We sell household cleaning appliances under our own label to two large retail chains, which reopen our prices every year. Their customers in flats ask for a window cleaning robot with a remote control, for panes they cannot reach safely; it belongs in the lower middle of the price range, so cost matters a great deal.

1. Volume is 60,000 a year. Bought parts should be catalogue types with standard faces, so that we can ask for new offers each year.
2. It wipes upright window panes with damp, washable cloth and moves over them by itself, on panes from 400 x 400 mm upward.
3. It measures at most 330 x 165 mm on the glass and 95 mm off it, weighs at most 1.25 kg, and can be lifted with one hand.
4. Suction at the glass is 2.8 kPa. It carries its own weight plus 0.1 kg of water and hanging lead.
5. It runs from our present adapter: 24 V, 3.75 A, with a 5.5 x 2.5 mm barrel plug and an M8 x 0.75 locking collar. Rated power is 80 W.
6. If the mains fails, it stays on the glass for at least 15 minutes and sounds a warning.
7. A 4 m safety rope, up to 4 mm thick, ties to it. The anchorage holds 600 N.
8. The user changes cloths by hand, without tools, with a push of at most 50 N.
9. Water from the cloths must not harm the electrics.
10. The remote works from 5 m, and the robot can be commanded and its state seen from both sides of the pane. The remote's cell can be changed by the user, but only with a tool, for the safety of children.
11. Our returns centre must be able to open the robot and exchange motors and electronics with ordinary screwdrivers.

# The design

**What the glass asks for**

1. *Weight.* I aim at 1.0 kg. A first tally of the parts comes to about 1.1 kg, so I calculate with that. With 0.1 kg of water and lead, the load down the pane is 1.2 x 9.81 = 12 N.

2. *Worst cases.* These are climbing while part of the machine slides, holding on after a power cut, and a 600 N jerk on the rope.

**Two turning pads that also walk**

3. *Pads or belts.* A belt-driven machine within 165 mm gives up about 50 mm of width to two belts and their gaps, and its wiping cloth drags against its own drive. It still needs two gearmotors, plus belts and pulleys. Two round pads wipe and walk with the same two motors: one grips while the body swings round it, and the other spins and wipes. The price is that round pads leave the corners of the pane unwiped.

4. *Pad size.* Only an outer land of each pad bears on the glass, so the vacuum acts out to a radius of about 66 mm. That gives π x 0.066² x 2,800 = 38 N per pad. The spinning pad gives no dependable grip, so climbing needs a friction coefficient of 11.8/38.3 = 0.31. Turning a pad takes 38 x 0.066 = 2.5 N m times the coefficient.
   - Pads of 147 mm on 148 mm centres give 295 mm overall, with 1 mm between them.
   - Pads of 164 mm would just fit the length limit, but need 3.6 N m times the coefficient. A 1.5 N m drive would then reach its rating at 0.41 instead of 0.59.

**Turning the pads**

5. *Disc drives.* Each is a 24 V worm gearmotor with the common 46 x 32 mm face, giving 1.5 N m at 60 rpm and limited to 2.0 N m. That rating takes 1.05 A, and the controller holds the two motors to 1.6 A together, so they cannot both work at it at once.
   - Pad: the rating lasts to a coefficient of 0.59, and the drive stalls at about 0.79.
   - Body: swinging it uphill takes 10.8 N x 74 mm = 0.8 N m, and a 0.1 kg lead at the socket, 187 mm from the far shaft, adds 0.2 N m. The wiping pad has to turn so that its reaction on the body helps the swing.
   - Bearings: suction inside the seal presses the body toward the glass with π x 0.049² x 2,800 = 21 N per shaft. The gearbox is ordered for that thrust together with the 12 N of weight across the shaft.
   - Structure: at 2 N m each of the four M3 screws, 18.8 mm from their common centre, carries 2/(4 x 0.0188) = 27 N, or about 4.4 MPa on the 2 mm floor.
   - The worm holds without power, so there is no brake.

6. *Steel between shaft and disc.* On the shaft's single flat, 2 N m gives roughly 115 MPa, far too much for ABS. A sintered steel cup takes the flat and spreads the torque over a 10 mm hexagon, at about 7 MPa in the plastic.

7. *Cloth rings.* The cloth is drawn over a polypropylene ring that snaps onto the disc with six fingers. Seventy-two pointed teeth accept the disc's twelve spokes, so the ring turns itself into mesh by at most 2.5°, and the user need not line anything up.

**Suction from one fan**

8. *One fan, no valve.* Two fans would double the motors and drivers. A valve that sends suction to the gripping pad would lower the friction needed, but adds a moving seal and an actuator. One central fan feeds both pads through a duct 27 mm wide and 10 mm deep. At 2 L/s per branch the air moves at 7 m/s and loses little.

9. *Impeller.* At 19,000 rpm a 70 mm wheel has a tip speed of 70 m/s, and half of ρu² is 2.9 kPa. A 60 mm wheel would give 2.1 kPa. At 4 L/s the air power is 11 W; at about one third efficiency the shaft needs 34 W, or 0.017 N m, against 0.02 N m rated. Two tangential outlets turn the swirl into pressure.

10. *Fan structure.* The motor has two ball bearings. A slotted collar and eight gussets on the housing stiffen its seat. I estimate the first critical speed at about 22,000 rpm, a thin margin that has to be tested.

11. *Packing.* A gearmotor laid along the body would run into the fan. Turned 44°, it passes the fan with about 0.6 mm between motor can and duct cover. At each disc the duct leaves on the other side of the long axis, at 23° to it.

**Staying up when things fail**

12. *Power cut.* Four lithium polymer cells hold 14.8 V x 0.75 Ah = 11 Wh. The discs stop, a buzzer on the main board sounds, and the fan drops to 15,000 rpm, giving 2.8 x (15/19)² = 1.75 kPa and 48 N. Both pads then hold, at a coefficient of 0.25. The fan is wound for 1,500 rpm per volt, so it needs 10 V plus the losses in its windings, about 12 V in all, and no step-up converter.

13. *Rope.* It passes through shell and chassis in an eye whose bore is 4.3 mm wide at its narrowest. The groove that leads it out of the rim is 4.3 mm wide at its narrowest and 4.4 mm deep; at 3.7 mm, a 4 mm rope would have to squeeze in there. Two gussets, each 1.8 mm thick and 10 mm high at the eye, lead the pull into the floor: 600/35 = 17 MPa before webs and floor help. Right under the rope I estimate up to 40 MPa, which is about the yield of ABS. A steel sleeve must line the eye and spread the pull until the ABS keeps a factor of two to its yield; its size has to be worked out. It must leave 4.3 mm free, and its mouths must be rounded so that they don't cut the rope. The eye's wall is only 1.5 mm thick and the shell stands 0.3 mm from it, so the eye must move inward to make room.

**Wires, windows and the remote**

14. No wire crosses a turning joint. The looms have plugs, and the shell's loom has a loop that lets the shell lie beside the chassis. Clips keep it away from the fan.

15. One set of lamps and receiver looks out through the shell; another looks through the base and the glass.

16. The remote has a silicone keypad and a coin cell behind a screwed door.

**Making**

- Shell, chassis, discs, duct cover, fan housing, vents and remote cases: moulded ABS. The shell needs slides only for its two side vents.
- Cloth rings: moulded polypropylene. Impeller and shroud: glass-filled nylon, welded together.
- Drive cups and impeller hub: sintered steel, with plastic moulded round them.
- Gaskets, foam pads, windows, label, clip films and the door's washer: die-cut. Lip seals, hub seals and keypad: pressed rubber.
- Badge: moulded acrylic in a chrome-plated ABS ring. Cloths: microfibre, cut flat and gathered by a sewn-in elastic. Boards: FR4, etched and reflowed; the robot's two are then lacquered, with their headers, the pressure sensor and the buzzer's opening masked.
- Bought: gearmotors, fan motor, battery, switch, socket, connectors, pressure sensor and its tube, coin cell and its clip, paper sticker, screws, nut and washer.

**Assembly and service**

1. Fit floor window, lip seals, hub seals, clip films, motor gaskets and battery pad to the chassis; screw in the gearmotors from below.
2. Fit the lamp board, then the duct cover with its foam.
3. Build the blower, balance it as a unit and screw it on.
4. Fit the battery and main board. Two pins guide the board before its pressure tube enters the duct's tap.
5. Equip the shell, plug in its loom beside the chassis, and close it with eight screws from below.
6. Screw on the discs and snap on the clothed rings. Assemble the remote separately.

For service, the shell screws are reached past the discs once the rings are off. Each disc comes off with one screw.

**Check against the brief**

1. Volume: suited to moulding; price not costed, which has to be done before release. Catalogue parts: missed for the fan motor, whose shaft end is special. The gearmotors have a standard face, but pair the gearbox with a stronger motor, which suppliers must confirm. A waisted door screw would be special too, so the remote's door has a plain 2.2 mm screw with a retaining washer on its thread, and the boss above it is 0.5 mm shorter to make room for the washer. Question to the buyer: may the fan motor keep its shaft end if two makers offer it?
2. Panes: at 295 mm long it fits a 400 mm pane at any angle, but a full swing round one pad sweeps 2 x (148 + 73.5) = 443 mm. For such panes a path of shorter swings has to be worked out. Walking is to be tested: climbing needs friction above 0.31, and the gripping pad must also react the wiping pad's torque, so the coefficient that covers both must first be calculated. Corners stay unwiped; question to the buyer: may they? Cloths: microfibre that comes off its ring for washing; how the elastic hem lasts is to be tested.
3. Size: met, 295 x 147 x 86 mm against 330 x 165 x 95 mm. Mass: 1.0 to 1.1 kg estimated, to be weighed. Grip: to be tested. The waist is about 76 mm wide near the top, and its sides lean in by only 10°, so a hand that pulls the robot straight off the glass needs a friction coefficient above tan 10° = 0.18. Sides that lean by 29° would narrow the waist to about 65 mm but need tan 29° = 0.55, more than a wet hand surely gives.
4. Suction: to be tested; it depends on the cloths leaking no more than about 4 L/s.
5. Plug: met, the socket takes 5.5 x 2.5 mm and leaves 3.5 mm of its M8 x 0.75 thread free for the collar. Power: 80 W is the working rating, but the current limits allow 3.7 A, or 89 W, in peaks. With 0.03 A for the electronics, that leaves 0.02 A of the adapter's 3.75 A, so the limits' tolerances must be worked out before release. To be tested.
6. Power cut: 11 Wh at an estimated 26 W is 25 minutes when new; I count on 20. To be tested, as is how well the buzzer is heard.
7. Rope: met for 4 mm thickness, with 4.3 mm free all the way; missed for the 600 N, because of the stress under the rope, until the eye has its sleeve.
8. Cloth change: about 35 N estimated, to be tested.
9. Water: gaskets seal the gearboxes to the floor, but the shafts have no seals of their own. A rubber ring therefore seals each disc's hub against the floor, since water would pass a ring on the shaft along its flat. Glued films close the floor's openings under the four wire clips. The fan blows damp air through the shell past the boards, so these and the fan driver have a coat of lacquer. To be tested.
10. Remote: lamps and a receiver face each side of the pane, but whether the lamps can be seen in daylight isn't shown; range about 7 m estimated. Both are to be tested from either side. Tool-only door: met, a cross-head screw holds it shut.
11. Repair: met with cross-head screwdrivers for gearmotors and boards, and for the fan if the balanced blower is exchanged whole. The socket and switch would need a spanner and soldering, so these two and their loom are one plug-in spare, with a knurled nut on the socket that turns by hand. The loom's plug, 17 mm from corner to corner, and the socket go in through the switch's 20 mm hole.

**A rope eye too weak to release**

The model that follows doesn't have the eye's steel sleeve yet, and this holds up its release.

design.py (build123d, millimetres) builds the pieces and their assembly, and ends with product, the parts list, where each made piece names the folder of its shop programs. Its other words: bodies: what moves as one, the first standing still; joins: how the copies of a body hold; joints: a tree, each at 0 in the pose drawn; holds_by: the pair that keeps a setting, or hand, or load; loose: taken away before the rest moves; cables: drawn only; order: each copy with the way it comes from, and how far; show: about six seconds of the product at work; beside: lies by the product; yearly: how many are made in a year; spec: the ratings, loads, sizes and flows of such a product; drives: what moves each axis. Part 1 of 3:

FILE: design.py
"""Twin-disc window cleaning robot with its remote control. The glass is the plane z = 0; the rope end lies at -x."""
import functools
import math

from build123d import *


UP = (Align.CENTER, Align.CENTER, Align.MIN)
DOWN = (Align.CENTER, Align.CENTER, Align.MAX)
BOTH_ENDS = (0, 180)  # the drive train is the same when turned end for end

# Shell
SPAN = 76  # from the middle to the centre of each round end
WALL = 2.2
SHELL_Z = 25
SHELL_SIDE = [(70, SHELL_Z), (69.8, 34.5), (67.6, 37), (65.8, 68)]  # radius, height: band, ledge, wall
LEDGE_BLENDS = {1: 4.5, 2: 3}  # the radii at those rows
BEVEL_SPAN, BEVEL_R, BEVEL_Z, BEVEL_ANGLE = 74, 68.2, 55, 41
APEX, SPINE_R, CROWN_R = 83.3, 455, 138  # the dome's height, and its radii along and across
EDGE_R, FOOT_R, NOTCH_R = 2, 1.2, 1  # round the scoops, the pockets, the bevel and the plinth; at the pockets' floors; round the rope notch
SCOOP_Y, SCOOP_Z, SCOOP_R, SCOOP_LEAN = 40.4, 64.5, 345, 10  # foot of the grip's wall; it leans little, so that a wet hand holds it
DECK_Z, DECK_R, DECK_FLAT, DECK_FALL = 65.6, 1900, 30, 3  # the scoop's arched floor
POCKET_X, POCKET_Z, POCKET_TILT = 128, 62.7, 3.5  # the floor rises from here toward the middle
POCKET_CORE = [(69.5, 17), (150, 42.5)]  # its outline before rounding, at POCKET_LEVEL
POCKET_LEVEL, POCKET_R, POCKET_LEAN = 66, 5, 15
HOLE_D, HOLE_ARC, HOLE_ROWS = 1.6, 72, [(47.8, 14), (52.4, 15)]  # radius and count of each row of sound holes
NOTCH_W, ROPE_X, ROPE_D = 10, -139.7, 4.5
NOTCH_X, NOTCH_Z = -142, SHELL_SIDE[2][1]
BADGE_D, BADGE_RING_D, BADGE_T, BADGE_Z = 35, 37.6, 1.6, 84.4
PLINTH = (23.2, 20.4, 80.8, 85.6)  # under the badge: radii and heights of foot and top
VENT_FOOT, VENT_HALF, VENT_END_Z, VENT_TOP_Z, VENT_SILL = 48.5, 51.3, 70.6, 75.6, 0.3
VENT_T, VENT_RIM, VENT_PLAY, VENT_DRAFT, VENT_EAR = 1.6, 1.1, 0.05, 0.6, (3, 4.2, 67.8)  # ear: length, height, level
VENT_RIBS, RIB_T, RIB_PITCH, RIB_FAN, VENT_PANEL = 5, 1.3, 9.5, 8, 0.4
VENT_AT = Vector(0, -37, 70)
WINDOW = [(73, 17.5), (110, 28), (116.5, 0)]  # inner corner, outer corner, crown
WINDOW_T, WINDOW_SINK, LIGHT_X, LIGHT_HOLE = 1, 0.8, 92, (18, 26)
LABEL_X, LABEL_SIZE, LABEL_T = -72, (13.5, 39), 0.2
SWITCH_X, SWITCH_WELL, SWITCH_SINK, SOCKET_X = -92.5, 23.6, 1.5, -113
STICKER_X, STICKER_SIZE, STICKER_T, BULGE_R, BULGE_Z = -108.5, (35, 84), 0.2, 45, 70

# Chassis
BASE_R, BASE_Z, FLOOR_T, BASE_INNER_R, LIP_H = 69, 18, 2, 66.2, 3  # floor and lip
FLOOR_Z = BASE_Z + FLOOR_T
EYE_TOWERS = [(-132, y) for y in (-15.5, 15.5)]  # these tie the shell to the rope's eye
TOWERS = [(x, y) for x in (-114.5, 114.5) for y in (-44.5, 44.5)] + [(36, -56), (-36, 56)] + EYE_TOWERS  # shell screws, reached past the discs once the cloth rings are off
TOWER_Z, TOWER_WEB, TOWER_BORE, BOSS_R = 49, 2, (3.7, 3.2), 3
PILOT, PILOT_DEPTH, CLEAR = 2.3, 10, 3.3  # for 2.9 mm thread-forming screws
SMALL_PILOT, SMALL_CLEAR, SMALL_BOSS_R = 1.75, 2.5, 2.3  # for 2.2 mm thread-forming screws
NOTCH_FLOOR, COLLAR_Z, COLLAR_R = 3.2, 30.3, 6  # under the notch, a collar of the shell fits over the chassis' eye
EYE_WALL, EYE_TOP, EYE_RIB, EYE_RIB_Y, EYE_RIB_END = 1.5, NOTCH_Z - NOTCH_FLOOR - 0.2, 1.8, 3.2, -92
CLIPS = [(-62, 50), (-20, 49), (6, 54), (21, -43.5)]  # three for the shell's loom, one for motor A's leads
CLIP_L, CLIP_ROOM, CLIP_WALL, CLIP_H, CLIP_MOUTH = 5, 4.2, 1.3, 5.5, 1.1
M3_CLEAR, COLLAR_HEAD = 3.4, 7.5  # DIN 967 heads: tightened to 0.3 N m, they press the ABS with 14 MPa
POST_BORE = (2.4, 1.9)
SEAL_SEAT_R, SEAL_SEAT_H, PORT_R = 43, 2.4, 40

# Discs
DISC_X = 74
PAD_D, PAD_H, CLOTH_T, HEM_R = 147, 15.5, 3, 62
RING_R, RING_TOP = PAD_D / 2 - CLOTH_T, PAD_H - CLOTH_T  # the cloth is drawn as fitted, and the pads stand 1 apart
LAND_R, LAND_T, SHELF_Z = 62, 2, 4.4  # only the ring's outer land bears on the glass, so the vacuum acts out to radius 66
DISC_R, DISC_TOP, DISC_T, DISC_FOOT = 57, 14.5, 2, 6.2
DISC_WAIST, DISC_RAMP, DISC_PARTING, DISC_CHAMFER = 56.2, 11, 13.6, 0.9  # the rim swells from its waist to a bead
SPOKES, SPOKE_T = 12, 1.3
TEETH, CROWN, TOOTH_GAP, TOOTH_TOP, TOOTH_SLOPE = 72, (51.6, 53.4), 1.6, 12.2, 50  # the ring's crown, with its inner and outer radius
FINGERS, FINGER_W, FINGER_T, FINGER_GAP, BARB, HOLD_ANGLE, RING_PLAY = 6, 6, 1.5, 1.5, 0.7, 55, 0.2
STUDS, STUD_R, STUD_D, STUD_H = 36, 66, 1.6, 0.8
HUB_TOP, HUB_MOUTH, BUSH_TOP, BUSH_FLOOR, BUSH_AF = 17, 8, 16, 1.5, 10
LIP_PRESS = 0.6

# Worm gearmotor, 46 x 32 type with a 385 motor: its four M3 holes are 33 x 18, its shaft 6 with a flat
MOTOR_TURN, MOTOR_Z = -44, FLOOR_Z
GASKET_D, GASKET_BORE, GASKET_T, GASKET_FITTED, GASKET_SEAT = 13.5, 8.5, 1, 0.8, 15
BOX_L, BOX_W, BOX_H, BOX_END, BOX_BOSS, BOX_OVERALL = 46, 32, 21.5, 15, 2, 25.2
BOX_HOLES = [(x, y) for x in (-9, 24) for y in (-9, 9)]
BOX_COVER_T, BOX_COVER_SCREWS = 1.5, [(-13, -14), (-13, 14), (20, -14), (29, 14)]
CAN_D, CAN_L, CAN_Y, CAN_Z, TAG_L, TAG_Y = 27.7, 37.8, -3.8, 14.5, 5, 9
CAN_END = BOX_L - BOX_END + CAN_L
SHAFT_D, SHAFT_FLAT, SHAFT_OUT = 6, 5.4, 12
SHAFT_END = MOTOR_Z - SHAFT_OUT
BUSH_Z = SHAFT_END - BUSH_FLOOR

# Duct and fan
DUCT_TURN, DUCT_SPAN, DUCT_R, DUCT_WALL = -23, 47, 13.5, 2
COVER_Z, COVER_T, FOAM_T, FOAM_FITTED = 30, 2, 2, 1.35
COVER_TOP = COVER_Z + COVER_T
EYE_D, NECK_D, INLET_D = 20, 22.4, 23.6
FAN_R, FAN_WALL, FAN_TOP, EAR_R, EAR_T = 40.5, 2, 50.5, 4.2, 2
OUTLET_TURN, OUTLET_L, OUTLET_MOUTH, OUTLET_FLARE, OUTLET_WALL, OUTLET_LEAN, TONGUE_R = 9, 38, 8, 9, 1.5, 5, 0.5  # each outlet leaves on the tangent at that angle, and widens to its mouth
GUARD_R, GUARD_T, GUARD_H, GUARD_SLOT, GUARD_RING, LEAD_SLOT = 18.3, 1.8, 27, 2.5, 12, 4.2
GUSSETS, GUSSET_T, GUSSET_H, PLUG_ROOM_X = 8, 1.5, (16, 4), 28.5  # heights at the guard and at the rim
IMPELLER_D, SHROUD_Z, SHROUD_T, BLADE_H, DISK_T, GROOVE, WELD_GRIP = 70, 33.7, 1.5, 7.8, 1.5, 0.6, 0.25
BLADES, BLADE_T, BLADE_DRAFT, BLADE_LINE = 9, 1.3, 0.6, [(12, 0), (23, 40), (34, 65)]  # radius and angle along a blade
IMPELLER_TOP, IMPELLER_HUB = SHROUD_Z + SHROUD_T + BLADE_H + DISK_T, 6.5
IMPELLER_HUB_AF, HUB_LAP, HUB_CHAMFER = 8.5, 1, 0.15
FAN_SHAFT, FAN_SEAT, FAN_PRESS, FAN_STUD = 5, 4, 0.025, 5.5
FAN_MOTOR_D, FAN_FLANGE, FAN_PILOT, FAN_PCD, FAN_MOTOR_H = 36, 5, 14, 28, 25
FAN_BEARINGS = (0, 16)


def polar(r, angle):
    return r * math.cos(math.radians(angle)), r * math.sin(math.radians(angle))


def tan(angle):
    return math.tan(math.radians(angle))


FAN_SCREWS = [polar(44, angle + end) for angle in (88, 128) for end in BOTH_ENDS]
END_SCREWS = [polar(66.5, DUCT_TURN + end) for end in BOTH_ENDS]
FAN_MOTOR_SCREWS = [polar(FAN_PCD / 2, angle) for angle in (60, 180, 300)]

# Boards, plugs and battery
BOARD_T, MAIN_SIZE, MAIN_AT = 1.6, (56, 101), Vector(72, 0, 52.5)  # the headers' tails end 2 above motor B
MAIN_HOLES, MAIN_HOLE_D = [(x, y) for x in (-14, 22) for y in (-46, 46)], 3.4
BOARD_PROPS, PROP_PIN, PROP_HOLE = [(49, -4.2), (57.5, -15.5)], (2, 5.5), 2.2  # each prop's pin leads the board before the tube meets its socket
SENSOR_XY, SENSOR_BODY, NOZZLE_D, NOZZLE_L = (50, -22), (7, 7, 3.5), 3, 6
TUBE_D, TUBE_L, TAP_GRIP, TAP_FUNNEL = 5, 7, 3, (3.6, 2)  # the funnel's radius and depth
TAP_SEAT = MAIN_AT.Z - SENSOR_BODY[2] - TUBE_L  # where the tube ends
LAMP_SIZE, LAMP_HOLES, LAMP_EYE, LAMP_AT = (36, 16), [(-15, 0), (3, 0)], -6, Vector(2, -56, 28.1)
FLOOR_WINDOW = (12.6, 16)
JST = {"VH": (3.96, 3.9, 8.5, 13.4, 1.5), "XH": (2.5, 4.9, 6.1, 9.2, 2.3), "PH": (2, 3.9, 4.8, 6.25, 1.35)}  # pitch, width past the pins, height, pins to mouth, pins to back
TAILS = {"VH": (1.14, 3.7, 1.7), "XH": (0.64, 3.4, 0.95), "PH": (0.5, 3.4, 0.75)}  # side, length, hole in the board
PLUG_OUT = 3
MAIN_PLUGS = {"power": ("VH", 4, 21.5, 180), "battery": ("XH", 3, -26, 0), "fan": ("XH", 4, 4, 180), "motor A": ("XH", 2, -10, 180), "motor B": ("XH", 2, 36, 180),
              "low lamps": ("PH", 6, -35, 180)}  # family, ways, y, the way that the mouth faces
BATTERY_X, BATTERY_SIZE, BATTERY_PAD = 117, (31, 49, 28), 1

# Switch for a 20 mm panel hole; socket for a 5.5 x 2.5 barrel plug with an M8 x 0.75 locking collar
SWITCH_HOLE, SWITCH_BEZEL, SWITCH_LIP, SWITCH_DEPTH, SWITCH_LUG, ROCKER_D, ROCKER_TIP = 20, 23, 2, 12, 5, 16.6, 10
SWITCH_LUGS, SWITCH_KEY = (-3.5, 3.5), (0.8, 2)  # the key's height and width
SOCKET_NECK, SOCKET_OUT, SOCKET_BODY, SOCKET_DEPTH, SOCKET_TAG = 8, 5.5, 10.5, 10, 4.5
SOCKET_PAD_R, SOCKET_WALL, SOCKET_FLATS = 8, 3.2, 7
SOCKET_TAGS = (-2.5, 2.5)

# Remote control
REMOTE_AT, REMOTE_SIZE, REMOTE_H, REMOTE_SEAM, REMOTE_WALL = Vector(-7.5, -103, 0), (107, 30), 9.5, 7.3, 1.2
REMOTE_FOOT = (104, 22.5)
ARROWS = (12.8, 0, 20.5, 24, 6.5)  # x, y, length, width, corner
OK_KEY, OK_GAP = (*ARROWS[:2], 8.6, 10.4, 2.8), 1.3
KEYS = [(-5.5, 6.8, 7, 10, 2.6), (-5.5, -6.8, 7, 10, 2.6), OK_KEY, (29.3, 6.8, 6, 10, 2.4), (29.3, -6.8, 6, 10, 2.4), (39.5, 0, 5.6, 14, 2.2)]
ARROW_PILLS, ARROW_PIVOTS = (7.9, 9.2), (6.3, 7.8)  # from the middle of the ring
CONTACTS = [(x, y) for x, y, *_ in KEYS] + [(ARROWS[0] + s * ARROW_PILLS[0], 0) for s in (1, -1)] + [(ARROWS[0], s * ARROW_PILLS[1]) for s in (1, -1)]
KEY_TOP, KEY_PLAY = 10.8, 0.2
MAT_T, MAT_X, MAT_W, KEY_FOOT, KEY_WEB, KEY_WEB_T, KEY_TRAVEL, PILL_D = 0.7, (-11, 44.2), 26, 1.1, 0.55, 0.5, 0.5, 3
KEY_HEEL, KEY_ROOF, AIR_WAY = 0.35, 1.9, (1.2, 0.15)  # the room under a key: its reach past the key, its height, and its channel's width and depth
MAT_RIBS = (-10.4, 0.3, 24.7, 34.5, 43.6)  # these hold the keypad on the board
REMOTE_BOARD, REMOTE_BOARD_Z = (102, 25.2, 1), 5.4
REMOTE_SCREWS, DOOR_SCREW, REMOTE_SEAT, REMOTE_BOSS_Z = [(-15, 0), (46.4, -5.5)], (-47, 0), 2.2, 3.2
REMOTE_PROPS = [(x, y) for x in (-11, 12.8, 35) for y in (-8.5, 8.5)]
DOOR_X, DOOR_GAP, DOOR_TONGUES, DOOR_TONGUE, DOOR_WASHER = -19.5, 0.2, (-8, 8), (2.2, 4), (4.2, 2.1, 0.5)  # tongue: reach, width; washer: diameter, bore, thickness
EMITTER_Y, EMITTER_Z, EMITTER_D = 3, REMOTE_BOARD_Z - 2, 4  # the opening for a 3 mm lamp that lies under the board
CELL_X, CELL_D, CELL_H, CLIP_T = -31.5, 20, 3.2, 0.25  # CR2032


def section(points):
    """A half-section of (radius, height) points, to be revolved about Z."""
    return Face(Wire.make_polygon([(r, 0, z) for r, z in points]))


def oval(rows, span=SPAN, blends=None):
    """A body with two round ends, through rows of (radius, height); blends maps a row's number to the radius that rounds it."""
    end = section([(0, rows[0][1]), *rows, (0, rows[-1][1])])
    for k, radius in (blends or {}).items():
        end = end.fillet_2d(radius, end.vertices().sort_by_distance((rows[k][0], 0, rows[k][1]))[:1])
    with BuildPart() as body:
        for x, turn in ((span, -90), (-span, 90)):
            half = end.moved(Location((x, 0, 0), (0, 0, turn)))
            extrude(half, amount=2 * span, dir=(-x, 0, 0))
            revolve(half, Axis((x, 0, 0), (0, 0, 1)), 180)
    return body.part


def pins(places, z0, z1, r0, r1):
    """Tapered posts or cores from height z0 to z1."""
    make = Solid.make_cylinder(r0, z1 - z0) if r0 == r1 else Solid.make_cone(r0, r1, z1 - z0)
    return [make.moved(Location((x, y, z0), (0, 0, 35))) for x, y in places]


def bosses(places, z0, z1, r, pilot):
    """Screw bosses that hang from above, with half a degree of draft in the pilot hole and one outside."""
    draft = (z1 - z0) * tan(0.5)
    return [post - core for post, core in zip(pins(places, z0, z1, r, r + 2 * draft), pins(places, z0, z1, pilot / 2 + 0.04, pilot / 2 + 0.04 - draft))]


def flatted(d, flat):
    """The outline of a shaft with one flat."""
    with BuildSketch() as outline:
        Circle(d / 2)
        with Locations((flat - d / 2, 0)):
            Rectangle(d, 2 * d, align=(Align.MIN, Align.CENTER), mode=Mode.SUBTRACT)
    return outline.sketch


def hexagon(across):
    with BuildSketch() as outline:
        RegularPolygon(across / 2, 6, major_radius=False)
        fillet(outline.vertices(), 0.6)
    return outline.sketch


def socket_neck(play=0.0):
    """The outline of the socket's neck, whose two flats keep it from turning."""
    with BuildSketch() as outline:
        Circle(SOCKET_NECK / 2 + play)
        Rectangle(2 * SOCKET_NECK, SOCKET_FLATS + play, mode=Mode.INTERSECT)
    return outline.sketch


def motor_place(end):
    return Rot(0, 0, end) * Location((-DISC_X, 0, MOTOR_Z), (0, 0, MOTOR_TURN))


def pocket_floor(x):
    """The place on a pocket's sloping floor at x."""
    return Location((x, 0, POCKET_Z + (POCKET_X - abs(x)) * tan(POCKET_TILT)), (0, math.copysign(POCKET_TILT, x), 0))


SWITCH_AT = pocket_floor(SWITCH_X) * Pos(0, 0, -SWITCH_SINK)


def header_place(family, y, facing, board_length):
    """A side-entry header on its board, with its mouth at the edge."""
    x = (board_length / 2 - JST[family][3]) * (-1 if facing else 1)
    return Location((x, y, BOARD_T), (0, 0, facing))


# ---------------------------------------------------------------- shell

@functools.cache
def dome(inset):
    """The crown's arc, lofted along the spine's."""
    with BuildSketch(Plane.YZ) as crown:
        with Locations((0, APEX - CROWN_R)):
            Circle(CROWN_R - inset)
        with Locations((0, 60)):
            Rectangle(150, 100, mode=Mode.INTERSECT)
    spine = Axis((0, 0, APEX - SPINE_R), (0, 1, 0))
    return Solid.make_loft([crown.sketch.face().outer_wire().rotate(spine, angle) for angle in range(-24, 25, 6)])


def deck(inset):
    """The arched floor of both scoops, which falls a little toward the sides."""
    top, edge, sweep = DECK_Z - inset, 80, 10
    low = top - (edge - DECK_FLAT) * tan(DECK_FALL)
    profile = Face(Wire.make_polygon([(0, y, z) for y, z in ((-edge, 0), (edge, 0), (edge, low), (DECK_FLAT, top), (-DECK_FLAT, top), (-edge, low))]))
    axis = Axis((0, 0, DECK_Z - DECK_R), (0, 1, 0))
    return Solid.revolve(profile.rotate(axis, -sweep / 2), sweep, axis)


def scoop(inset, low=50, high=90):
    """The cone that hollows the grip on the near side."""
    r0, r1 = (SCOOP_R + inset / math.cos(math.radians(SCOOP_LEAN)) + (z - SCOOP_Z) * tan(SCOOP_LEAN) for z in (low, high))
    profile = section([(r0 - 80, low), (r0, low), (r1, high), (r0 - 80, high)]).rotate(Axis.Z, 65)
    return Solid.revolve(profile, 50, Axis.Z).moved(Pos(0, -SCOOP_Y - SCOOP_R))


def pocket(inset):
    """The fan-shaped pocket at the window end, without its floor."""
    with BuildPart() as hollow:
        for z in (52, 90):
            with BuildSketch(Plane.XY.offset(z)):
                Polygon(*[(x, -y) for x, y in POCKET_CORE], *POCKET_CORE[::-1], align=None)
                offset(amount=POCKET_R + inset / math.cos(math.radians(POCKET_LEAN)) + (z - POCKET_LEVEL) * tan(POCKET_LEAN))
        loft(ruled=True)
    return hollow.part


def hump(inset):
    """The dome, less both scoops and both pockets."""
    with BuildPart() as top:
        add(dome(inset))
        with Locations((0, 0, 53)):
            Box(274, 160, 40, align=UP, mode=Mode.INTERSECT)
        for end in BOTH_ENDS:
            add(scoop(inset), rotation=(0, 0, end), mode=Mode.SUBTRACT)
            add(pocket(inset), rotation=(0, 0, end), mode=Mode.SUBTRACT)
        if not inset:
            crown = top.faces().filter_by(GeomType.BSPLINE).sort_by(SortBy.AREA)[-1]
            fillet([e for e in crown.edges() if e.center().Z > 62], EDGE_R)
    return top.part


def floors(inset):
    """What lies under the scoops' and the pockets' floors; where the dome comes down to them, they run out into it."""
    with BuildPart() as low:
        add(deck(inset))
        for end in BOTH_ENDS:
            with BuildSketch(Plane(Rot(0, 0, end) * pocket_floor(POCKET_X)).offset(-inset)) as plate:
                Polygon(*[(x - POCKET_X, -y) for x, y in POCKET_CORE], *[(x - POCKET_X, y) for x, y in POCKET_CORE[::-1]], align=None)
                offset(amount=POCKET_R + inset + 2)
            extrude(plate.sketch, amount=-20)
        with Locations((0, 0, 20)):
            Box(296, 144, 60, align=UP, mode=Mode.INTERSECT)
        add(dome(inset + 0.2), mode=Mode.INTERSECT)
    return low.part


def plinth(inset):
    """The raised seat of the badge."""
    foot_r, top_r, foot_z, top_z = PLINTH
    with BuildPart() as seat:
        if inset:
            add(pins([(0, 0)], foot_z - 5, BADGE_Z - inset, foot_r + 1 - inset, top_r + 0.8 - inset))
        else:
            add(pins([(0, 0)], foot_z, top_z, foot_r, top_r))
            fillet(seat.edges().group_by(Axis.Z)[-1], 0.6)
            add(pins([(0, 0)], BADGE_Z, top_z, BADGE_RING_D / 2 + 0.1, BADGE_RING_D / 2 + 0.15), mode=Mode.SUBTRACT)
    return seat.part


def flank(inset):
    """Band, ledge, wall and bevel."""
    side = [(r - inset, z - inset * drop) for (r, z), drop in zip(SHELL_SIDE, (1, 0.4, 0.4, 0))]
    bevel = [(BEVEL_R - inset / math.sin(math.radians(BEVEL_ANGLE)) - (z - BEVEL_Z) / tan(BEVEL_ANGLE), z) for z in (15, 90)]
    with BuildPart() as body:
        add(oval(bevel, BEVEL_SPAN))
        add(oval([*side, (side[-1][0], 95)], blends=None if inset else LEDGE_BLENDS), mode=Mode.INTERSECT)
        if not inset:
            fillet(body.edges().filter_by_position(Axis.Z, BEVEL_Z - 2, BEVEL_Z + 3), EDGE_R)
    return body.part


@functools.cache
def shell_form(inset):
    """The shell as a solid body; with an inset, the room at that depth under its skin."""
    with BuildPart() as form:
        add(hump(inset))
        add(floors(inset))
        add(flank(inset), mode=Mode.INTERSECT)
        if not inset:
            pocket_floors = form.faces().filter_by(GeomType.PLANE).filter_by_position(Axis.Z, POCKET_Z, POCKET_LEVEL).filter_by(lambda f: abs(f.center().Y) < 1 and f.area > 1000)
            fillet(pocket_floors.edges().filter_by_position(Axis.Z, POCKET_Z + 0.7, POCKET_LEVEL + 1), FOOT_R)
            fillet([f.edges().sort_by(Axis.Z)[0] for f in pocket_floors], EDGE_R)
        with BuildSketch(Plane.XY.offset(NOTCH_Z - inset)):  # rope notch
            with Locations((NOTCH_X - 10, 0)):
                SlotCenterToCenter(20, NOTCH_W + 2 * inset)
        with BuildSketch(Plane.XY.offset(NOTCH_Z - inset + 30)):
            with Locations((NOTCH_X - 10, 0)):
                SlotCenterToCenter(20, NOTCH_W + 2 * inset + 1.6)
        loft(ruled=True, mode=Mode.SUBTRACT)
        if not inset:
            rim = form.edges().filter_by(lambda e: e.bounding_box().max.X < NOTCH_X + NOTCH_W and abs(e.center().Y) < NOTCH_W * 0.6 and e.center().Z > NOTCH_Z + 0.1)
            fillet(rim.filter_by(lambda e: e.geom_type not in (GeomType.LINE, GeomType.CIRCLE)), NOTCH_R)
        add(plinth(inset))
        if not inset:
            fillet(form.edges(Select.LAST).filter_by(GeomType.BSPLINE).filter_by(lambda e: e.is_closed), EDGE_R)
    return form.part


def vent_outline(inset):
    """The arched opening of a vent, seen from the side: x and height."""
    sill = DECK_Z - (SCOOP_Y - DECK_FLAT) * tan(DECK_FALL) + VENT_SILL
    corner = sill - VENT_FOOT ** 2 / (2 * DECK_R)
    with BuildSketch() as arch:
        with BuildLine():
            ThreePointArc((-VENT_FOOT, corner), (0, sill), (VENT_FOOT, corner))
            Line((VENT_FOOT, corner), (VENT_HALF, VENT_END_Z))
            ThreePointArc((VENT_HALF, VENT_END_Z), (0, VENT_TOP_Z), (-VENT_HALF, VENT_END_Z))
            Line((-VENT_HALF, VENT_END_Z), (-VENT_FOOT, corner))
        make_face()
        fillet(arch.vertices().group_by(Axis.Y)[-1], 2.5)
        if inset:
            offset(amount=-inset)
    return arch.sketch


def vent_prism(outline, taper=0.0):
    """An outline drawn through the near grip's wall. It narrows outward; with a negative taper, inward."""
    with BuildPart() as prism:
        with BuildSketch(Plane.XZ.offset(47 if taper < 0 else 29)):
            add(outline)
        extrude(amount=-18 if taper < 0 else 18, taper=abs(taper))
    return prism.part


def window_outline(play=0.0):
    """The end window, about the place on the pocket's floor under its inner edge."""
    (x0, y0), (x1, y1), (x2, _) = [(x - WINDOW[0][0], y) for x, y in WINDOW]
    with BuildSketch() as fan:
        with BuildLine():
            Polyline((x1, y1), (x0, y0), (x0, -y0), (x1, -y1))
            ThreePointArc((x1, -y1), (x2, 0), (x1, y1))
        make_face()
        fillet(fan.vertices(), 2)
        if play:
            offset(amount=play)
    return fan.sketch


def switch_well(inset):
    """The shallow well that the switch sits in; with an inset, its wall to that depth as well."""
    r = SWITCH_WELL / 2 + inset
    return pins([(0, 0)], -inset, SWITCH_SINK + 0.5, r, r + 0.4)[0].moved(SWITCH_AT)


def sound_holes():
    """The places of the small holes at both ends."""
    row = [polar(r, HOLE_ARC * (k / (count - 1) - 0.5)) for r, count in HOLE_ROWS for k in range(count)]
    return [(way * (SPAN + x), y) for x, y in row for way in (1, -1)]


def eye_collar():
    """It hands the rope's pull on the shell straight to the chassis' eye"""
    bore, floor = ROPE_D / 2 + EYE_WALL + 0.1, NOTCH_Z - NOTCH_FLOOR
    with BuildPart() as collar:
        revolve(section([(0, floor), (bore - 0.03, floor), (bore, COLLAR_Z + 0.6), (bore + 0.5, COLLAR_Z), (COLLAR_R - 0.1, COLLAR_Z), (COLLAR_R + 0.3, POCKET_Z), (0, POCKET_Z)]).moved(Pos(ROPE_X, 0)), Axis((ROPE_X, 0, 0), (0, 0, 1)))
    return collar.part


@functools.cache
def make_shell():
    with BuildPart() as room:
        add(shell_form(WALL))
        add(switch_well(WALL), mode=Mode.SUBTRACT)
        add(pins([(0, 0)], -SOCKET_WALL, -1, SOCKET_PAD_R, SOCKET_PAD_R + 1.5)[0].moved(pocket_floor(SOCKET_X)), mode=Mode.SUBTRACT)  # takes the lead's pull
        add(bosses(TOWERS, TOWER_Z, 66, BOSS_R, PILOT), mode=Mode.SUBTRACT)
        add(eye_collar(), mode=Mode.SUBTRACT)
    with BuildPart() as shell:
        add(shell_form(0))
        add(room.part, mode=Mode.SUBTRACT)
        for end in BOTH_ENDS:
            add(vent_prism(vent_outline(0)) & scoop(WALL + 1), rotation=(0, 0, end), mode=Mode.SUBTRACT)
        add(pins(sound_holes(), 57, 67, HOLE_D / 2, HOLE_D / 2), mode=Mode.SUBTRACT)
        add(pins([(ROPE_X, 0)], NOTCH_Z - NOTCH_FLOOR, NOTCH_Z + 1, ROPE_D / 2, ROPE_D / 2), mode=Mode.SUBTRACT)
        add(switch_well(0), mode=Mode.SUBTRACT)
        with BuildSketch(Plane.XY.offset(59)):  # keyed holes for the switch and the socket
            with Locations((SWITCH_X, 0)):
                Circle(SWITCH_HOLE / 2 + 0.05)
                Rectangle(SWITCH_HOLE / 2 + SWITCH_KEY[0] + 0.1, SWITCH_KEY[1] + 0.2, rotation=180, align=(Align.MIN, Align.CENTER))
            add(socket_neck(0.2).moved(Pos(SOCKET_X, 0)))
        extrude(amount=9, mode=Mode.SUBTRACT)
        with BuildSketch(Plane(pocket_floor(WINDOW[0][0])).offset(-WINDOW_SINK)):
            add(window_outline(0.15))
        extrude(amount=WINDOW_SINK + 0.1, mode=Mode.SUBTRACT)
        with BuildSketch(Plane.XY.offset(60)):  # lets the main board's lamps and receiver see the window
            with Locations((LIGHT_X, 0)):
                RectangleRounded(*LIGHT_HOLE, 2)
        extrude(amount=6, mode=Mode.SUBTRACT)
    return shell.part


def vent_bays():
    """The fanned ribs part the room within the rim into four openings, between two blind ends."""
    with BuildSketch() as bays:
        add(vent_outline(VENT_PLAY + VENT_RIM))
        for k in range(-(VENT_RIBS // 2), VENT_RIBS // 2 + 1):
            with Locations(Location((k * RIB_PITCH, VENT_AT.Z + 1), -k * RIB_FAN)):
                Rectangle(RIB_T, 20, mode=Mode.SUBTRACT)
    first, *openings, last = bays.faces().sort_by(Axis.X)
    return openings, (first, last)


def make_vent_insert():
    here, (openings, ends) = Location(-VENT_AT), vent_bays()
    length, height, level = VENT_EAR
    with BuildSketch() as ears:  # an ear at each end lies behind the shell's wall
        with Locations((0, level)):
            with GridLocations(2 * VENT_HALF - length, 0, 2, 1):
                RectangleRounded(3 * length, height, 1)
    with BuildPart() as vent:
        add(here * vent_prism(vent_outline(VENT_PLAY), VENT_DRAFT))
        add(here * scoop(-0.2), mode=Mode.SUBTRACT)
        add(here * (vent_prism(ears.sketch, VENT_DRAFT) - scoop(WALL)))
        add(here * scoop(WALL + VENT_T), mode=Mode.INTERSECT)
        for bay in ends:
            add(here * (vent_prism(bay, -VENT_DRAFT) & scoop(VENT_PANEL)), mode=Mode.SUBTRACT)
            add(here * (vent_prism(bay, VENT_DRAFT) - scoop(VENT_PANEL + VENT_T)), mode=Mode.SUBTRACT)  # cored from behind
        for bay in openings:
            add(here * vent_prism(bay, -VENT_DRAFT), mode=Mode.SUBTRACT)
    return vent.part


def make_badge():
    with BuildPart() as badge:
        Cone(BADGE_D / 2, BADGE_D / 2 - 0.05, BADGE_T, align=UP)
        fillet(badge.edges().group_by(Axis.Z)[-1], 0.3)
    return badge.part


def make_badge_ring():
    with BuildPart() as ring:
        Cone(BADGE_RING_D / 2, BADGE_RING_D / 2 - 0.05, BADGE_T, align=UP)
        Cylinder(BADGE_D / 2 + 0.1, BADGE_T, align=UP, mode=Mode.SUBTRACT)
        fillet(ring.edges().group_by(Axis.Z)[-1], 0.3)
    return ring.part


def make_end_window():
    with BuildPart() as window:
        extrude(window_outline(), amount=WINDOW_T)
    return window.part


def make_floor_window():
    with BuildPart() as window:
        with BuildSketch():
            RectangleRounded(*FLOOR_WINDOW, 2)
        extrude(amount=WINDOW_T)
    return window.part


def make_pocket_label():
    with BuildPart() as label:
        with BuildSketch():
            RectangleRounded(*LABEL_SIZE, 1.5)
        extrude(amount=LABEL_T)
    return label.part


def make_sticker():
    """The paper warning as it lies across the pocket, lifted by the socket under it; it is peeled off before use."""
    with BuildPart() as sticker:
        for lift, mode in ((STICKER_T, Mode.ADD), (0, Mode.SUBTRACT)):
            with BuildPart(mode=mode):
                add(dome(-lift).moved(Location((-STICKER_X, 0, -BULGE_Z))))
                with Locations((SOCKET_X - STICKER_X, 0, -BULGE_R)):
                    Sphere(BULGE_R + lift, rotation=(90, 90, 0))
        Box(*STICKER_SIZE, 50, mode=Mode.INTERSECT)
    return sticker.part


# ---------------------------------------------------------------- chassis and duct

def duct_outline(r):
    with BuildSketch() as outline:
        SlotCenterToCenter(2 * DUCT_SPAN, 2 * r, rotation=DUCT_TURN)
    return outline.sketch


def main_posts():
    return [(MAIN_AT.X + x, y) for x, y in MAIN_HOLES]


@functools.cache
def make_chassis():
    lip_r = SHELL_SIDE[0][0] - WALL - 0.25
    lamp_bosses = [(LAMP_AT.X + x, LAMP_AT.Y) for x, _ in LAMP_HOLES]
    lamp_seat = LAMP_AT.Z - BOARD_T
    with BuildPart() as chassis:
        add(oval([(BASE_R - 0.8, BASE_Z), (BASE_R, BASE_Z + 1), (BASE_R - 0.1, SHELL_Z)]))
        add(oval([(lip_r, SHELL_Z), (lip_r - 0.1, SHELL_Z + LIP_H - 0.5), (lip_r - 0.5, SHELL_Z + LIP_H)]))  # locates the shell
        add(oval([(BASE_INNER_R - 1, FLOOR_Z), (BASE_INNER_R - 0.2, FLOOR_Z + 0.8), (BASE_INNER_R, SHELL_Z + LIP_H)]), mode=Mode.SUBTRACT)
        # All that follows is inside or underneath
        with BuildSketch(Plane.XY.offset(FLOOR_Z)):  # duct
            add(duct_outline(DUCT_R + DUCT_WALL))
            add(duct_outline(DUCT_R), mode=Mode.SUBTRACT)
        extrude(amount=COVER_Z - FOAM_FITTED - FLOOR_Z, taper=1)
        add(pins(FAN_SCREWS + END_SCREWS, FLOOR_Z, COVER_Z, BOSS_R + 0.1, BOSS_R - 0.1))
        add(pins(FAN_SCREWS + END_SCREWS, COVER_Z - PILOT_DEPTH, COVER_Z, PILOT / 2 - 0.05, PILOT / 2 + 0.05), mode=Mode.SUBTRACT)
        with BuildSketch(Plane.XY.offset(FLOOR_Z)):  # fences round the gearboxes' ends, and the battery's cradle
            with Locations(*[Location((x, 0), MOTOR_TURN + end) for x, end in zip((-DISC_X, DISC_X), BOTH_ENDS)]):
                with Locations((-BOX_END / 2 - 2.1, 0)):
                    Rectangle(BOX_END - 1, BOX_W + 3.2)
                Rectangle(2 * BOX_END + 0.4, BOX_W + 0.4, mode=Mode.SUBTRACT)
            with Locations((BATTERY_X, 0)):
                RectangleRounded(BATTERY_SIZE[0] + 4, BATTERY_SIZE[1] + 4, 2.5)
                RectangleRounded(BATTERY_SIZE[0] + 1, BATTERY_SIZE[1] + 1, 1, mode=Mode.SUBTRACT)
        extrude(amount=7, taper=1)
        with BuildSketch(Plane.XY.offset(FLOOR_Z)):  # ribs from the towers to the rim
            for x, y in TOWERS:
                centre = max(-SPAN, min(SPAN, x))
                reach = math.hypot(x - centre, y)
                with Locations(Location((x, y), math.degrees(math.atan2(y, x - centre)))):
                    Rectangle(BASE_INNER_R + 0.6 - reach, 1.3, align=(Align.MIN, Align.CENTER))
        extrude(amount=4.5, taper=1)
        add(pins(TOWERS, FLOOR_Z, TOWER_Z + 1.5, TOWER_BORE[0] + 1.7, TOWER_BORE[1] + 1.7))
        add(pins(TOWERS, BASE_Z, TOWER_Z - TOWER_WEB, *TOWER_BORE), mode=Mode.SUBTRACT)
        add(pins(TOWERS, TOWER_Z, TOWER_Z + 1.5, BOSS_R + 0.15, BOSS_R + 0.7), mode=Mode.SUBTRACT)  # a cup leads each boss in
        add(pins(TOWERS, TOWER_Z - TOWER_WEB, TOWER_Z, CLEAR / 2, CLEAR / 2), mode=Mode.SUBTRACT)
        add(pins(main_posts(), FLOOR_Z, MAIN_AT.Z, POST_BORE[0] + 1.5, BOSS_R))
        add(pins(main_posts(), BASE_Z, MAIN_AT.Z - PILOT_DEPTH - 2, *POST_BORE), mode=Mode.SUBTRACT)
        add(pins(main_posts(), MAIN_AT.Z - PILOT_DEPTH, MAIN_AT.Z, PILOT / 2 - 0.05, PILOT / 2 + 0.05), mode=Mode.SUBTRACT)
        add(pins(lamp_bosses, FLOOR_Z, lamp_seat, SMALL_BOSS_R + 0.1, SMALL_BOSS_R - 0.05))
        add(pins(lamp_bosses, lamp_seat - 6, lamp_seat, SMALL_PILOT / 2 - 0.03, SMALL_PILOT / 2 + 0.03), mode=Mode.SUBTRACT)
        with BuildSketch(Plane.XY.offset(BASE_Z)):  # the lower lamps and receiver look through the pane here
            with Locations((LAMP_AT.X + LAMP_EYE, LAMP_AT.Y)):
                RectangleRounded(FLOOR_WINDOW[0] - 3, FLOOR_WINDOW[1] - 3, 1)
        extrude(amount=FLOOR_T, mode=Mode.SUBTRACT)
        with BuildSketch(Plane.XY.offset(BASE_Z)):
            with Locations((LAMP_AT.X + LAMP_EYE, LAMP_AT.Y)):
                RectangleRounded(FLOOR_WINDOW[0] + 0.3, FLOOR_WINDOW[1] + 0.3, 2)
        extrude(amount=WINDOW_SINK, mode=Mode.SUBTRACT)
        add(rope_eye(EYE_WALL))
        add(eye_ribs())
        add(rope_eye(0), mode=Mode.SUBTRACT)
        with Locations(*[(x, y, FLOOR_Z) for x, y in CLIPS]):
            add(wire_clip())
            with Locations((0, 0, -FLOOR_T)):
                Box(CLIP_L, CLIP_ROOM, FLOOR_T, align=UP, mode=Mode.SUBTRACT)  # the mould reaches the barbs through here
        for end in BOTH_ENDS:
            disc = Rot(0, 0, end) * Pos(-DISC_X, 0, BASE_Z)
            with BuildSketch(Plane(disc)):  # seat of the lip seal
                Circle(SEAL_SEAT_R)
                Circle(SEAL_SEAT_R - 1.5, mode=Mode.SUBTRACT)
            extrude(amount=-SEAL_SEAT_H)
            with BuildSketch(Plane(disc)):  # air port and shaft hole
                Circle(PORT_R)
                add(duct_outline(DUCT_R - 1).moved(Pos(DISC_X, 0)), mode=Mode.INTERSECT)
                Circle(SHAFT_D / 2 + 1)
                with Locations(*[Rot(0, 0, MOTOR_TURN) * Pos(x, y) for x, y in BOX_HOLES]):
                    Circle(M3_CLEAR / 2)
            extrude(amount=FLOOR_T, mode=Mode.SUBTRACT)
        add(pins([(-DISC_X, 0), (DISC_X, 0)], FLOOR_Z - GASKET_FITTED, FLOOR_Z, GASKET_SEAT / 2, GASKET_SEAT / 2), mode=Mode.SUBTRACT)
    return chassis.part


def rope_eye(wall):
    """The rope's way down through the chassis and out of the rim; with a wall, the eye round it."""
    r, tunnel = ROPE_D / 2 + wall, 4.4 + wall
    with BuildPart() as eye:
        add(pins([(ROPE_X, 0)], BASE_Z, EYE_TOP + 0.2 * (not wall), r + 0.2, r - 0.1))
        with BuildSketch(Plane.XY.offset(BASE_Z)):
            with Locations((ROPE_X, 0)):
                Rectangle(4 if wall else 8, 2 * r + 0.15, align=(Align.MAX, Align.CENTER))
        extrude(amount=tunnel, taper=2)
    return eye.part


def eye_ribs():
    """Two webs tie the eye to the towers beside it, and two gussets lead the rope's pull into the floor."""
    top = COLLAR_Z - 0.3
    with BuildPart() as ribs:
        with BuildSketch(Plane.XY.offset(FLOOR_Z)):
            for x, y in EYE_TOWERS:
                side = math.copysign(EYE_RIB_Y, y)
                reach = Vector(x - ROPE_X, y - side)
                with Locations(Location((ROPE_X, side), math.degrees(math.atan2(reach.Y, reach.X)))):
                    Rectangle(reach.length - TOWER_BORE[0] - 0.4, EYE_RIB, align=(Align.MIN, Align.CENTER))
                with Locations((ROPE_X - 3, side)):
                    Rectangle(EYE_RIB_END - ROPE_X + 3, EYE_RIB, align=(Align.MIN, Align.CENTER))
            with Locations(Location((-DISC_X, 0), MOTOR_TURN)):  # they end in the fence round gearbox A
                Rectangle(2 * BOX_END + 1.5, BOX_W + 1.5, mode=Mode.SUBTRACT)
        extrude(amount=top - FLOOR_Z, taper=0.6)
        with BuildSketch(Plane.XZ):
            Polygon((EYE_TOWERS[0][0] + 12, top), (EYE_RIB_END, FLOOR_Z + 5), (EYE_RIB_END, top), align=None)
        extrude(amount=2 * EYE_RIB_Y, both=True, mode=Mode.SUBTRACT)
    return ribs.part


def wire_clip():
    """Two barbed prongs."""
    half, mouth, top = CLIP_ROOM / 2, CLIP_MOUTH / 2, CLIP_H + 2.2
    prong = [(half, 0), (half + CLIP_WALL, 0), (half + CLIP_WALL - 0.15, top), (half, top), (mouth, CLIP_H + 0.7), (mouth, CLIP_H), (half - 0.06, CLIP_H)]
    with BuildPart() as clip:
        with BuildSketch(Plane.YZ):
            Polygon(*prong, align=None)
            mirror(about=Plane.YZ)
        extrude(amount=CLIP_L / 2, both=True)
        with BuildSketch():
            Rectangle(CLIP_L, 2 * CLIP_ROOM)
        extrude(amount=top, taper=1, mode=Mode.INTERSECT)
    return clip.part


def make_clip_film():
    """Glued under the floor, it closes the opening below a wire clip."""
    with BuildPart() as film:
        Box(CLIP_L + 4, CLIP_ROOM + 4, LABEL_T, align=DOWN)
    return film.part


def washer(d, bore, thickness):
    with BuildPart() as ring:
        with BuildSketch():
            Circle(d / 2)
            Circle(bore / 2, mode=Mode.SUBTRACT)
        extrude(amount=thickness)
    return ring.part


def make_motor_gasket():
    """The gearbox's middle boss squeezes it by a fifth, while the four screw bosses stand on the bare floor."""
    return washer(GASKET_D, GASKET_BORE, GASKET_T)


def make_duct_gasket():
    with BuildPart() as gasket:
        with BuildSketch():
            SlotCenterToCenter(2 * DUCT_SPAN, 2 * (DUCT_R + DUCT_WALL + 0.8))
            SlotCenterToCenter(2 * DUCT_SPAN, 2 * (DUCT_R - 0.8), mode=Mode.SUBTRACT)
        extrude(amount=FOAM_T)
    return gasket.part


def ears(places, root):
    """Lugs that reach from the radius root to each screw."""
    with BuildSketch() as lugs:
        for x, y in places:
            with Locations(Location((x, y), math.degrees(math.atan2(y, x)))):
                Circle(EAR_R)
                Rectangle(math.hypot(x, y) - root, 2 * EAR_R, align=(Align.MAX, Align.CENTER))
    return lugs.sketch


def make_duct_cover():
    (funnel_r, funnel_h), (pin_d, pin_l), bore = TAP_FUNNEL, PROP_PIN, TUBE_D / 2 - 0.2
    seat, mouth = MAIN_AT.Z - COVER_Z, TAP_SEAT + TAP_GRIP + funnel_h - COVER_Z
    with BuildPart() as cover:
        with BuildSketch():
            add(duct_outline(DUCT_R + DUCT_WALL + 1.5))
            Circle(FAN_R + 0.5)
            add(ears(FAN_SCREWS + END_SCREWS, FAN_R - 3))
            Circle(INLET_D / 2, mode=Mode.SUBTRACT)
            with Locations(*FAN_SCREWS, *END_SCREWS):
                Circle(CLEAR / 2, mode=Mode.SUBTRACT)
        extrude(amount=COVER_T)
        add(pins(FAN_SCREWS, -1.5, 0, EAR_R - 0.1, EAR_R))  # cups that fit over the chassis' bosses
        add(pins(FAN_SCREWS, -1.5, 0, BOSS_R + 0.25, BOSS_R + 0.05), mode=Mode.SUBTRACT)
        spigot = FAN_R - FAN_WALL - 0.15
        revolve(section([(spigot - 1.3, COVER_T), (spigot, COVER_T), (spigot - 0.05, COVER_T + 1), (spigot - 0.4, COVER_T + 1.5), (spigot - 1.25, COVER_T + 1.5)]))  # centres the fan housing
        add(pins([SENSOR_XY], COVER_T, mouth, funnel_r + 1, funnel_r + 0.7))  # pressure tap: its funnel leads the sensor's tube into a tight bore
        add(pins([SENSOR_XY], mouth - funnel_h, mouth, bore + 0.05, funnel_r) + pins([SENSOR_XY], COVER_T, mouth - funnel_h, bore - 0.1, bore + 0.05) + pins([SENSOR_XY], 0, COVER_T, 0.8, 0.8), mode=Mode.SUBTRACT)
        add(pins(BOARD_PROPS, COVER_T, seat, 2, 1.65))  # these prop the main board behind its plugs, and locate it
        add(pins(BOARD_PROPS, seat, seat + pin_l - 1, pin_d / 2 + 0.04, pin_d / 2 - 0.02) + pins(BOARD_PROPS, seat + pin_l - 1, seat + pin_l, pin_d / 2 - 0.02, 0.45))
    return cover.part


# ---------------------------------------------------------------- fan

def scroll(wall, outlet_wall, high, blend):
    """The room round the impeller with its two outlets, grown by their walls; the outlets run on past their mouths."""
    r, length = FAN_R - FAN_WALL, OUTLET_L + 3
    inner_side = [(r - OUTLET_MOUTH - outlet_wall + (OUTLET_L - along) * tan(OUTLET_FLARE), -along) for along in (OUTLET_L / 5, length)]
    with BuildPart() as body:
        with BuildSketch() as outline:
            Circle(r + wall)
            with PolarLocations(0, 2, OUTLET_TURN):
                Polygon((r - OUTLET_MOUTH, 0), *inner_side, (r + wall, -length), (r + wall, 0), align=None)
            fillet([outline.vertices().sort_by_distance(polar(r + wall, OUTLET_TURN + end - 30))[0] for end in BOTH_ENDS], TONGUE_R)
        extrude(amount=high, taper=1)
        fillet(body.edges().group_by(Axis.Z)[-1], blend)
    return body.part


def past_mouths():
    """What lies past the outlets' mouths, which lean for the mould."""
    with BuildPart() as room:
        with PolarLocations(0, 2, OUTLET_TURN):
            with Locations(Location((FAN_R - FAN_WALL - OUTLET_MOUTH / 2, -OUTLET_L, 0), (-OUTLET_LEAN, 0, 0))):
                Box(2 * OUTLET_MOUTH, OUTLET_MOUTH, FAN_TOP, align=(Align.CENTER, Align.MAX, Align.CENTER))
    return room.part


def make_fan_housing():
    """Two tangential outlets slow the swirling air and turn its speed into suction. A guard round the motor reaches to just under the shell.
    With its gussets it stiffens the motor's seat, so that the fan runs under its first critical speed."""
    high = FAN_TOP - COVER_TOP
    inner, outer = FAN_R - FAN_WALL, GUARD_R + GUARD_T
    with BuildPart() as gussets:
        with BuildSketch(Plane.XY.offset(high)):
            with PolarLocations(outer - 1, GUSSETS, 180 / GUSSETS):
                Rectangle(inner - outer + 1, GUSSET_T, align=(Align.MIN, Align.CENTER))
        extrude(amount=GUSSET_H[0], taper=0.6)
        revolve(section([(0, high), (FAN_R, high), (FAN_R, high + GUSSET_H[1]), (outer, high + GUSSET_H[0]), (0, high + GUSSET_H[0])]), mode=Mode.INTERSECT)
        with BuildSketch(Plane.XZ):  # the main board's plugs pass over the two on that side
            Polygon((PLUG_ROOM_X, high + GUSSET_H[1]), (FAN_R, high + GUSSET_H[1]), (FAN_R, high + GUSSET_H[0]), (PLUG_ROOM_X - GUSSET_H[0] + GUSSET_H[1], high + GUSSET_H[0] + 3), align=None)
        extrude(amount=FAN_R / 2, both=True, mode=Mode.SUBTRACT)
    with BuildPart() as housing:
        add(scroll(FAN_WALL, OUTLET_WALL, high, 1.5))
        extrude(ears(FAN_SCREWS, FAN_R - 3), amount=EAR_T)
        add(scroll(0, 0, high - FAN_WALL, 0.6), mode=Mode.SUBTRACT)
        add(past_mouths(), mode=Mode.SUBTRACT)
        add(pins(FAN_SCREWS, 0, EAR_T, CLEAR / 2, CLEAR / 2), mode=Mode.SUBTRACT)
        revolve(section([(GUARD_R, high), (outer, high), (outer - 0.28, high + GUARD_H), (GUARD_R + 0.28, high + GUARD_H)]))
        add(gussets.part)
        with BuildSketch(Plane.XY.offset(high + GUARD_RING)):  # the exhaust cools the motor through these slots
            with PolarLocations(GUARD_R + 1, GUSSETS):
                Rectangle(5, GUARD_SLOT)
        extrude(amount=GUARD_H - GUARD_RING, taper=-1, mode=Mode.SUBTRACT)
        with BuildSketch(Plane.XY.offset(high + FAN_FLANGE - 0.5)):  # the motor's lead
            with Locations((GUARD_R + 1, 0)):
                Rectangle(5, LEAD_SLOT)
        extrude(amount=GUARD_H, taper=-1, mode=Mode.SUBTRACT)
        with BuildSketch(Plane.XY.offset(high - FAN_WALL)):
            Circle(FAN_PILOT / 2 + 0.1)
            with Locations(*FAN_MOTOR_SCREWS):
                Circle(M3_CLEAR / 2)
        extrude(amount=FAN_WALL, mode=Mode.SUBTRACT)
    return housing.part


def blades(thickness):
    with BuildSketch() as row:
        for k in range(BLADES):
            SlotArc(Edge.make_three_point_arc(*[polar(r, angle + 360 * k / BLADES) for r, angle in BLADE_LINE]), thickness)
    return row.sketch


def make_impeller_hub():
    """Its reamed bore is pressed onto the shaft's ground seat, and the nut clamps it to the shoulder, steel on steel."""
    with BuildPart() as hub:
        extrude(hexagon(IMPELLER_HUB_AF), amount=IMPELLER_HUB)
        Cylinder(FAN_SEAT / 2, IMPELLER_HUB, align=UP, mode=Mode.SUBTRACT)
        chamfer(hub.edges().filter_by(GeomType.CIRCLE).filter_by(lambda e: e.radius > 1).sort_by(Axis.Z)[-1], HUB_CHAMFER)
    return hub.part

def make_impeller():
    """Back disk and backward-curved blades, moulded round the hub and lapping both of its ends; z = 0 is the level of the shaft's shoulder."""
    boss, mouth, low = IMPELLER_HUB_AF / 2 + 1.8, IMPELLER_HUB_AF / 2 - 0.55, -IMPELLER_HUB - HUB_LAP
    with BuildPart() as impeller:
        revolve(section([(mouth, 0), (mouth, -IMPELLER_HUB), (mouth + 0.1, low), (boss - 0.2, low), (boss, -DISK_T), (IMPELLER_D / 2, -DISK_T), (IMPELLER_D / 2, 0), (boss, 0), (boss - 0.5, HUB_LAP), (mouth + 0.1, HUB_LAP)]))
        extrude(blades(BLADE_T).moved(Pos(0, 0, -DISK_T)), amount=BLADE_H + GROOVE, dir=(0, 0, -1), taper=BLADE_DRAFT)
        extrude(hexagon(IMPELLER_HUB_AF), amount=-IMPELLER_HUB, mode=Mode.SUBTRACT)
    return impeller.part


def make_impeller_shroud():
    """The blades are welded into its grooves in a shear joint. The blower is balanced last, as a whole, by nicking the bead under the rim."""
    neck, rim = SHROUD_Z - COVER_Z, IMPELLER_D / 2
    tip = BLADE_T - 2 * (BLADE_H + GROOVE) * tan(BLADE_DRAFT)
    with BuildPart() as shroud:
        revolve(section([(EYE_D / 2, -neck), (NECK_D / 2 - 0.1, -neck), (NECK_D / 2, 0), (rim - 3.5, 0), (rim - 3, -0.5), (rim - 1, -0.5), (rim - 0.5, 0), (rim, 0), (rim, SHROUD_T),
                         (EYE_D / 2 + 0.7, SHROUD_T), (EYE_D / 2 + 0.1, SHROUD_T - 0.6)]))
        extrude(blades(tip - WELD_GRIP).moved(Pos(0, 0, SHROUD_T)), amount=GROOVE, dir=(0, 0, -1), mode=Mode.SUBTRACT)
    return shroud.part


def make_fan_motor_stator():
    with BuildPart() as stator:
        Cylinder(FAN_MOTOR_D / 2, FAN_FLANGE, align=UP)
        Cylinder(FAN_PILOT / 2, FAN_WALL, align=DOWN)
        chamfer(stator.edges().group_by(Axis.Z)[0], 0.4)
        Cylinder(6.5, FAN_BEARINGS[1] + 4, align=UP)  # bearing tube
        Cylinder(4, 60, mode=Mode.SUBTRACT)
        add(pins([(0, 0)], -FAN_WALL, FAN_BEARINGS[0] + 4, 5, 5) + pins([(0, 0)], FAN_BEARINGS[1], FAN_MOTOR_H, 5, 5), mode=Mode.SUBTRACT)
        add(pins(FAN_MOTOR_SCREWS, 0, FAN_FLANGE, 1.5, 1.5), mode=Mode.SUBTRACT)
    return stator.part


def make_fan_motor_driver():
    with BuildPart() as driver:
        Cylinder(FAN_MOTOR_D / 2, 1.2, align=UP)
        Cylinder(6.5, 1.2, align=UP, mode=Mode.SUBTRACT)
        with Locations((0, 0, 1.2)):
            with PolarLocations(12.5, 4, 45):
                Box(5, 6, 1.2, align=UP)  # the controller and three half bridges
    return driver.part


def make_fan_motor_windings():
    with BuildPart() as windings:
        Cylinder(13, 10, align=UP)
        Cylinder(6.5, 10, align=UP, mode=Mode.SUBTRACT)
        with PolarLocations(11.5, 9):
            Box(6, 1.4, 10, align=UP, mode=Mode.SUBTRACT)
    return windings.part


def make_fan_motor_bearing():  # MR105
    with BuildPart() as bearing:
        Cylinder(5, 4, align=UP)
        Cylinder(FAN_SHAFT / 2 + 0.02, 4, align=UP, mode=Mode.SUBTRACT)
    return bearing.part


def make_fan_motor_rotor():
    shoulder = IMPELLER_TOP - FAN_TOP
    with BuildPart() as rotor:
        revolve(section([(0, shoulder), (FAN_SHAFT / 2, shoulder), (FAN_SHAFT / 2, 20.1), (3.5, 20.1), (3.5, 23), (13.3, 23), (13.3, 9.5), (16.5, 9.5),
                         (16.5, FAN_MOTOR_H - 1), (15.5, FAN_MOTOR_H), (0, FAN_MOTOR_H)]))
        add(pins([(0, 0)], -1, -0.05, 3.2, 3.2))  # collar under the lower bearing
        with Locations((0, 0, FAN_MOTOR_H)):
            with PolarLocations(9, 6):
                Cylinder(2.2, 2, align=DOWN, mode=Mode.SUBTRACT)  # cooling holes
        seat, start = (FAN_SEAT + FAN_PRESS) / 2, shoulder + 0.4 - IMPELLER_HUB
        add(pins([(0, 0)], start, start + 0.6, seat - 0.2, seat) + pins([(0, 0)], start + 0.6, shoulder, seat, seat))  # ground seat with a lead-in
        add(pins([(0, 0)], shoulder - IMPELLER_HUB - FAN_STUD, shoulder, 1.5, 1.5))  # M3 stud
    return rotor.part


# ---------------------------------------------------------------- discs

def make_gearbox():
    """z = 0 is the face of its bosses; the shaft points down and the motor lies toward +x."""
    with BuildPart() as box:
        with BuildSketch(Plane.XY.offset(BOX_BOSS)):
            with Locations((BOX_L / 2 - BOX_END, 0)):
                RectangleRounded(BOX_L, BOX_W, 1.5)
        extrude(amount=BOX_H)
        add(pins(BOX_HOLES, 0, BOX_BOSS, 3.7, 3.7) + pins([(0, 0)], 0, BOX_OVERALL, 7, 7))
        with BuildSketch(Plane.XY.offset(0.4)):
            with Locations((13, 0)):
                SlotOverall(16, 6, rotation=90)  # over the layshafts' ends
        extrude(amount=BOX_BOSS)
        with BuildSketch(Plane.XY.offset(BOX_BOSS + BOX_COVER_T)):  # the seam of its cover
            with Locations((BOX_L / 2 - BOX_END, 0)):
                Rectangle(BOX_L + 1, BOX_W + 1)
                RectangleRounded(BOX_L - 0.6, BOX_W - 0.6, 1.2, mode=Mode.SUBTRACT)
        extrude(amount=0.2, mode=Mode.SUBTRACT)
        with Locations(*[Location((x, y, BOX_BOSS), (180, 0, 0)) for x, y in BOX_COVER_SCREWS]):
            add(make_pan_screw(1.6, 4, 3.2, 1.3, False))
        add(pins(BOX_HOLES, 0, 7, 1.5, 1.5) + pins([(0, 0)], 0, BOX_H + 1, SHAFT_D / 2 + 0.03, SHAFT_D / 2 + 0.03), mode=Mode.SUBTRACT)
        add(pins([(0, 0)], 7.9, 13.1, 11.5, 11.5), mode=Mode.SUBTRACT)  # room of the output wheel
    return box.part


def make_gearmotor_can():
    with BuildPart() as can:
        with BuildSketch(Plane.YZ.offset(BOX_L - BOX_END)):
            with Locations((CAN_Y, CAN_Z)):
                Circle(CAN_D / 2)
        extrude(amount=CAN_L)
        fillet(can.edges().group_by(Axis.X)[0], 1.5)
        with Locations(Location((CAN_END, CAN_Y, CAN_Z), (0, 90, 0))):
            Cylinder(3.2, 2, align=UP)
        with Locations(*[(CAN_END + TAG_L / 2, CAN_Y + y, CAN_Z) for y in (-TAG_Y, TAG_Y)]):
            Box(TAG_L, 0.5, 2)
    return can.part


def make_gearmotor_shaft():
    with BuildPart() as shaft:
        extrude(flatted(SHAFT_D, SHAFT_FLAT), amount=-SHAFT_OUT)
        chamfer(shaft.edges().group_by(Axis.Z)[0], 0.3)
        Cylinder(SHAFT_D / 2, BOX_H + 0.5, align=UP)
        add(pins([(0, 0)], 8, 13, 11, 11))  # output wheel
        add(pins([(0, 0)], -SHAFT_OUT, 0, 1.5, 1.5), mode=Mode.SUBTRACT)
    return shaft.part


def make_drive_bush():
    """A cup on the shaft's end: the disc's screw clamps its floor, steel on steel."""
    with BuildPart() as bush:
        extrude(hexagon(BUSH_AF), amount=BUSH_TOP - BUSH_Z)
        extrude(flatted(SHAFT_D + 0.1, SHAFT_FLAT + 0.1).moved(Pos(0, 0, BUSH_FLOOR)), amount=BUSH_TOP - SHAFT_END, mode=Mode.SUBTRACT)
        Cylinder(M3_CLEAR / 2, BUSH_FLOOR, align=UP, mode=Mode.SUBTRACT)
    return bush.part
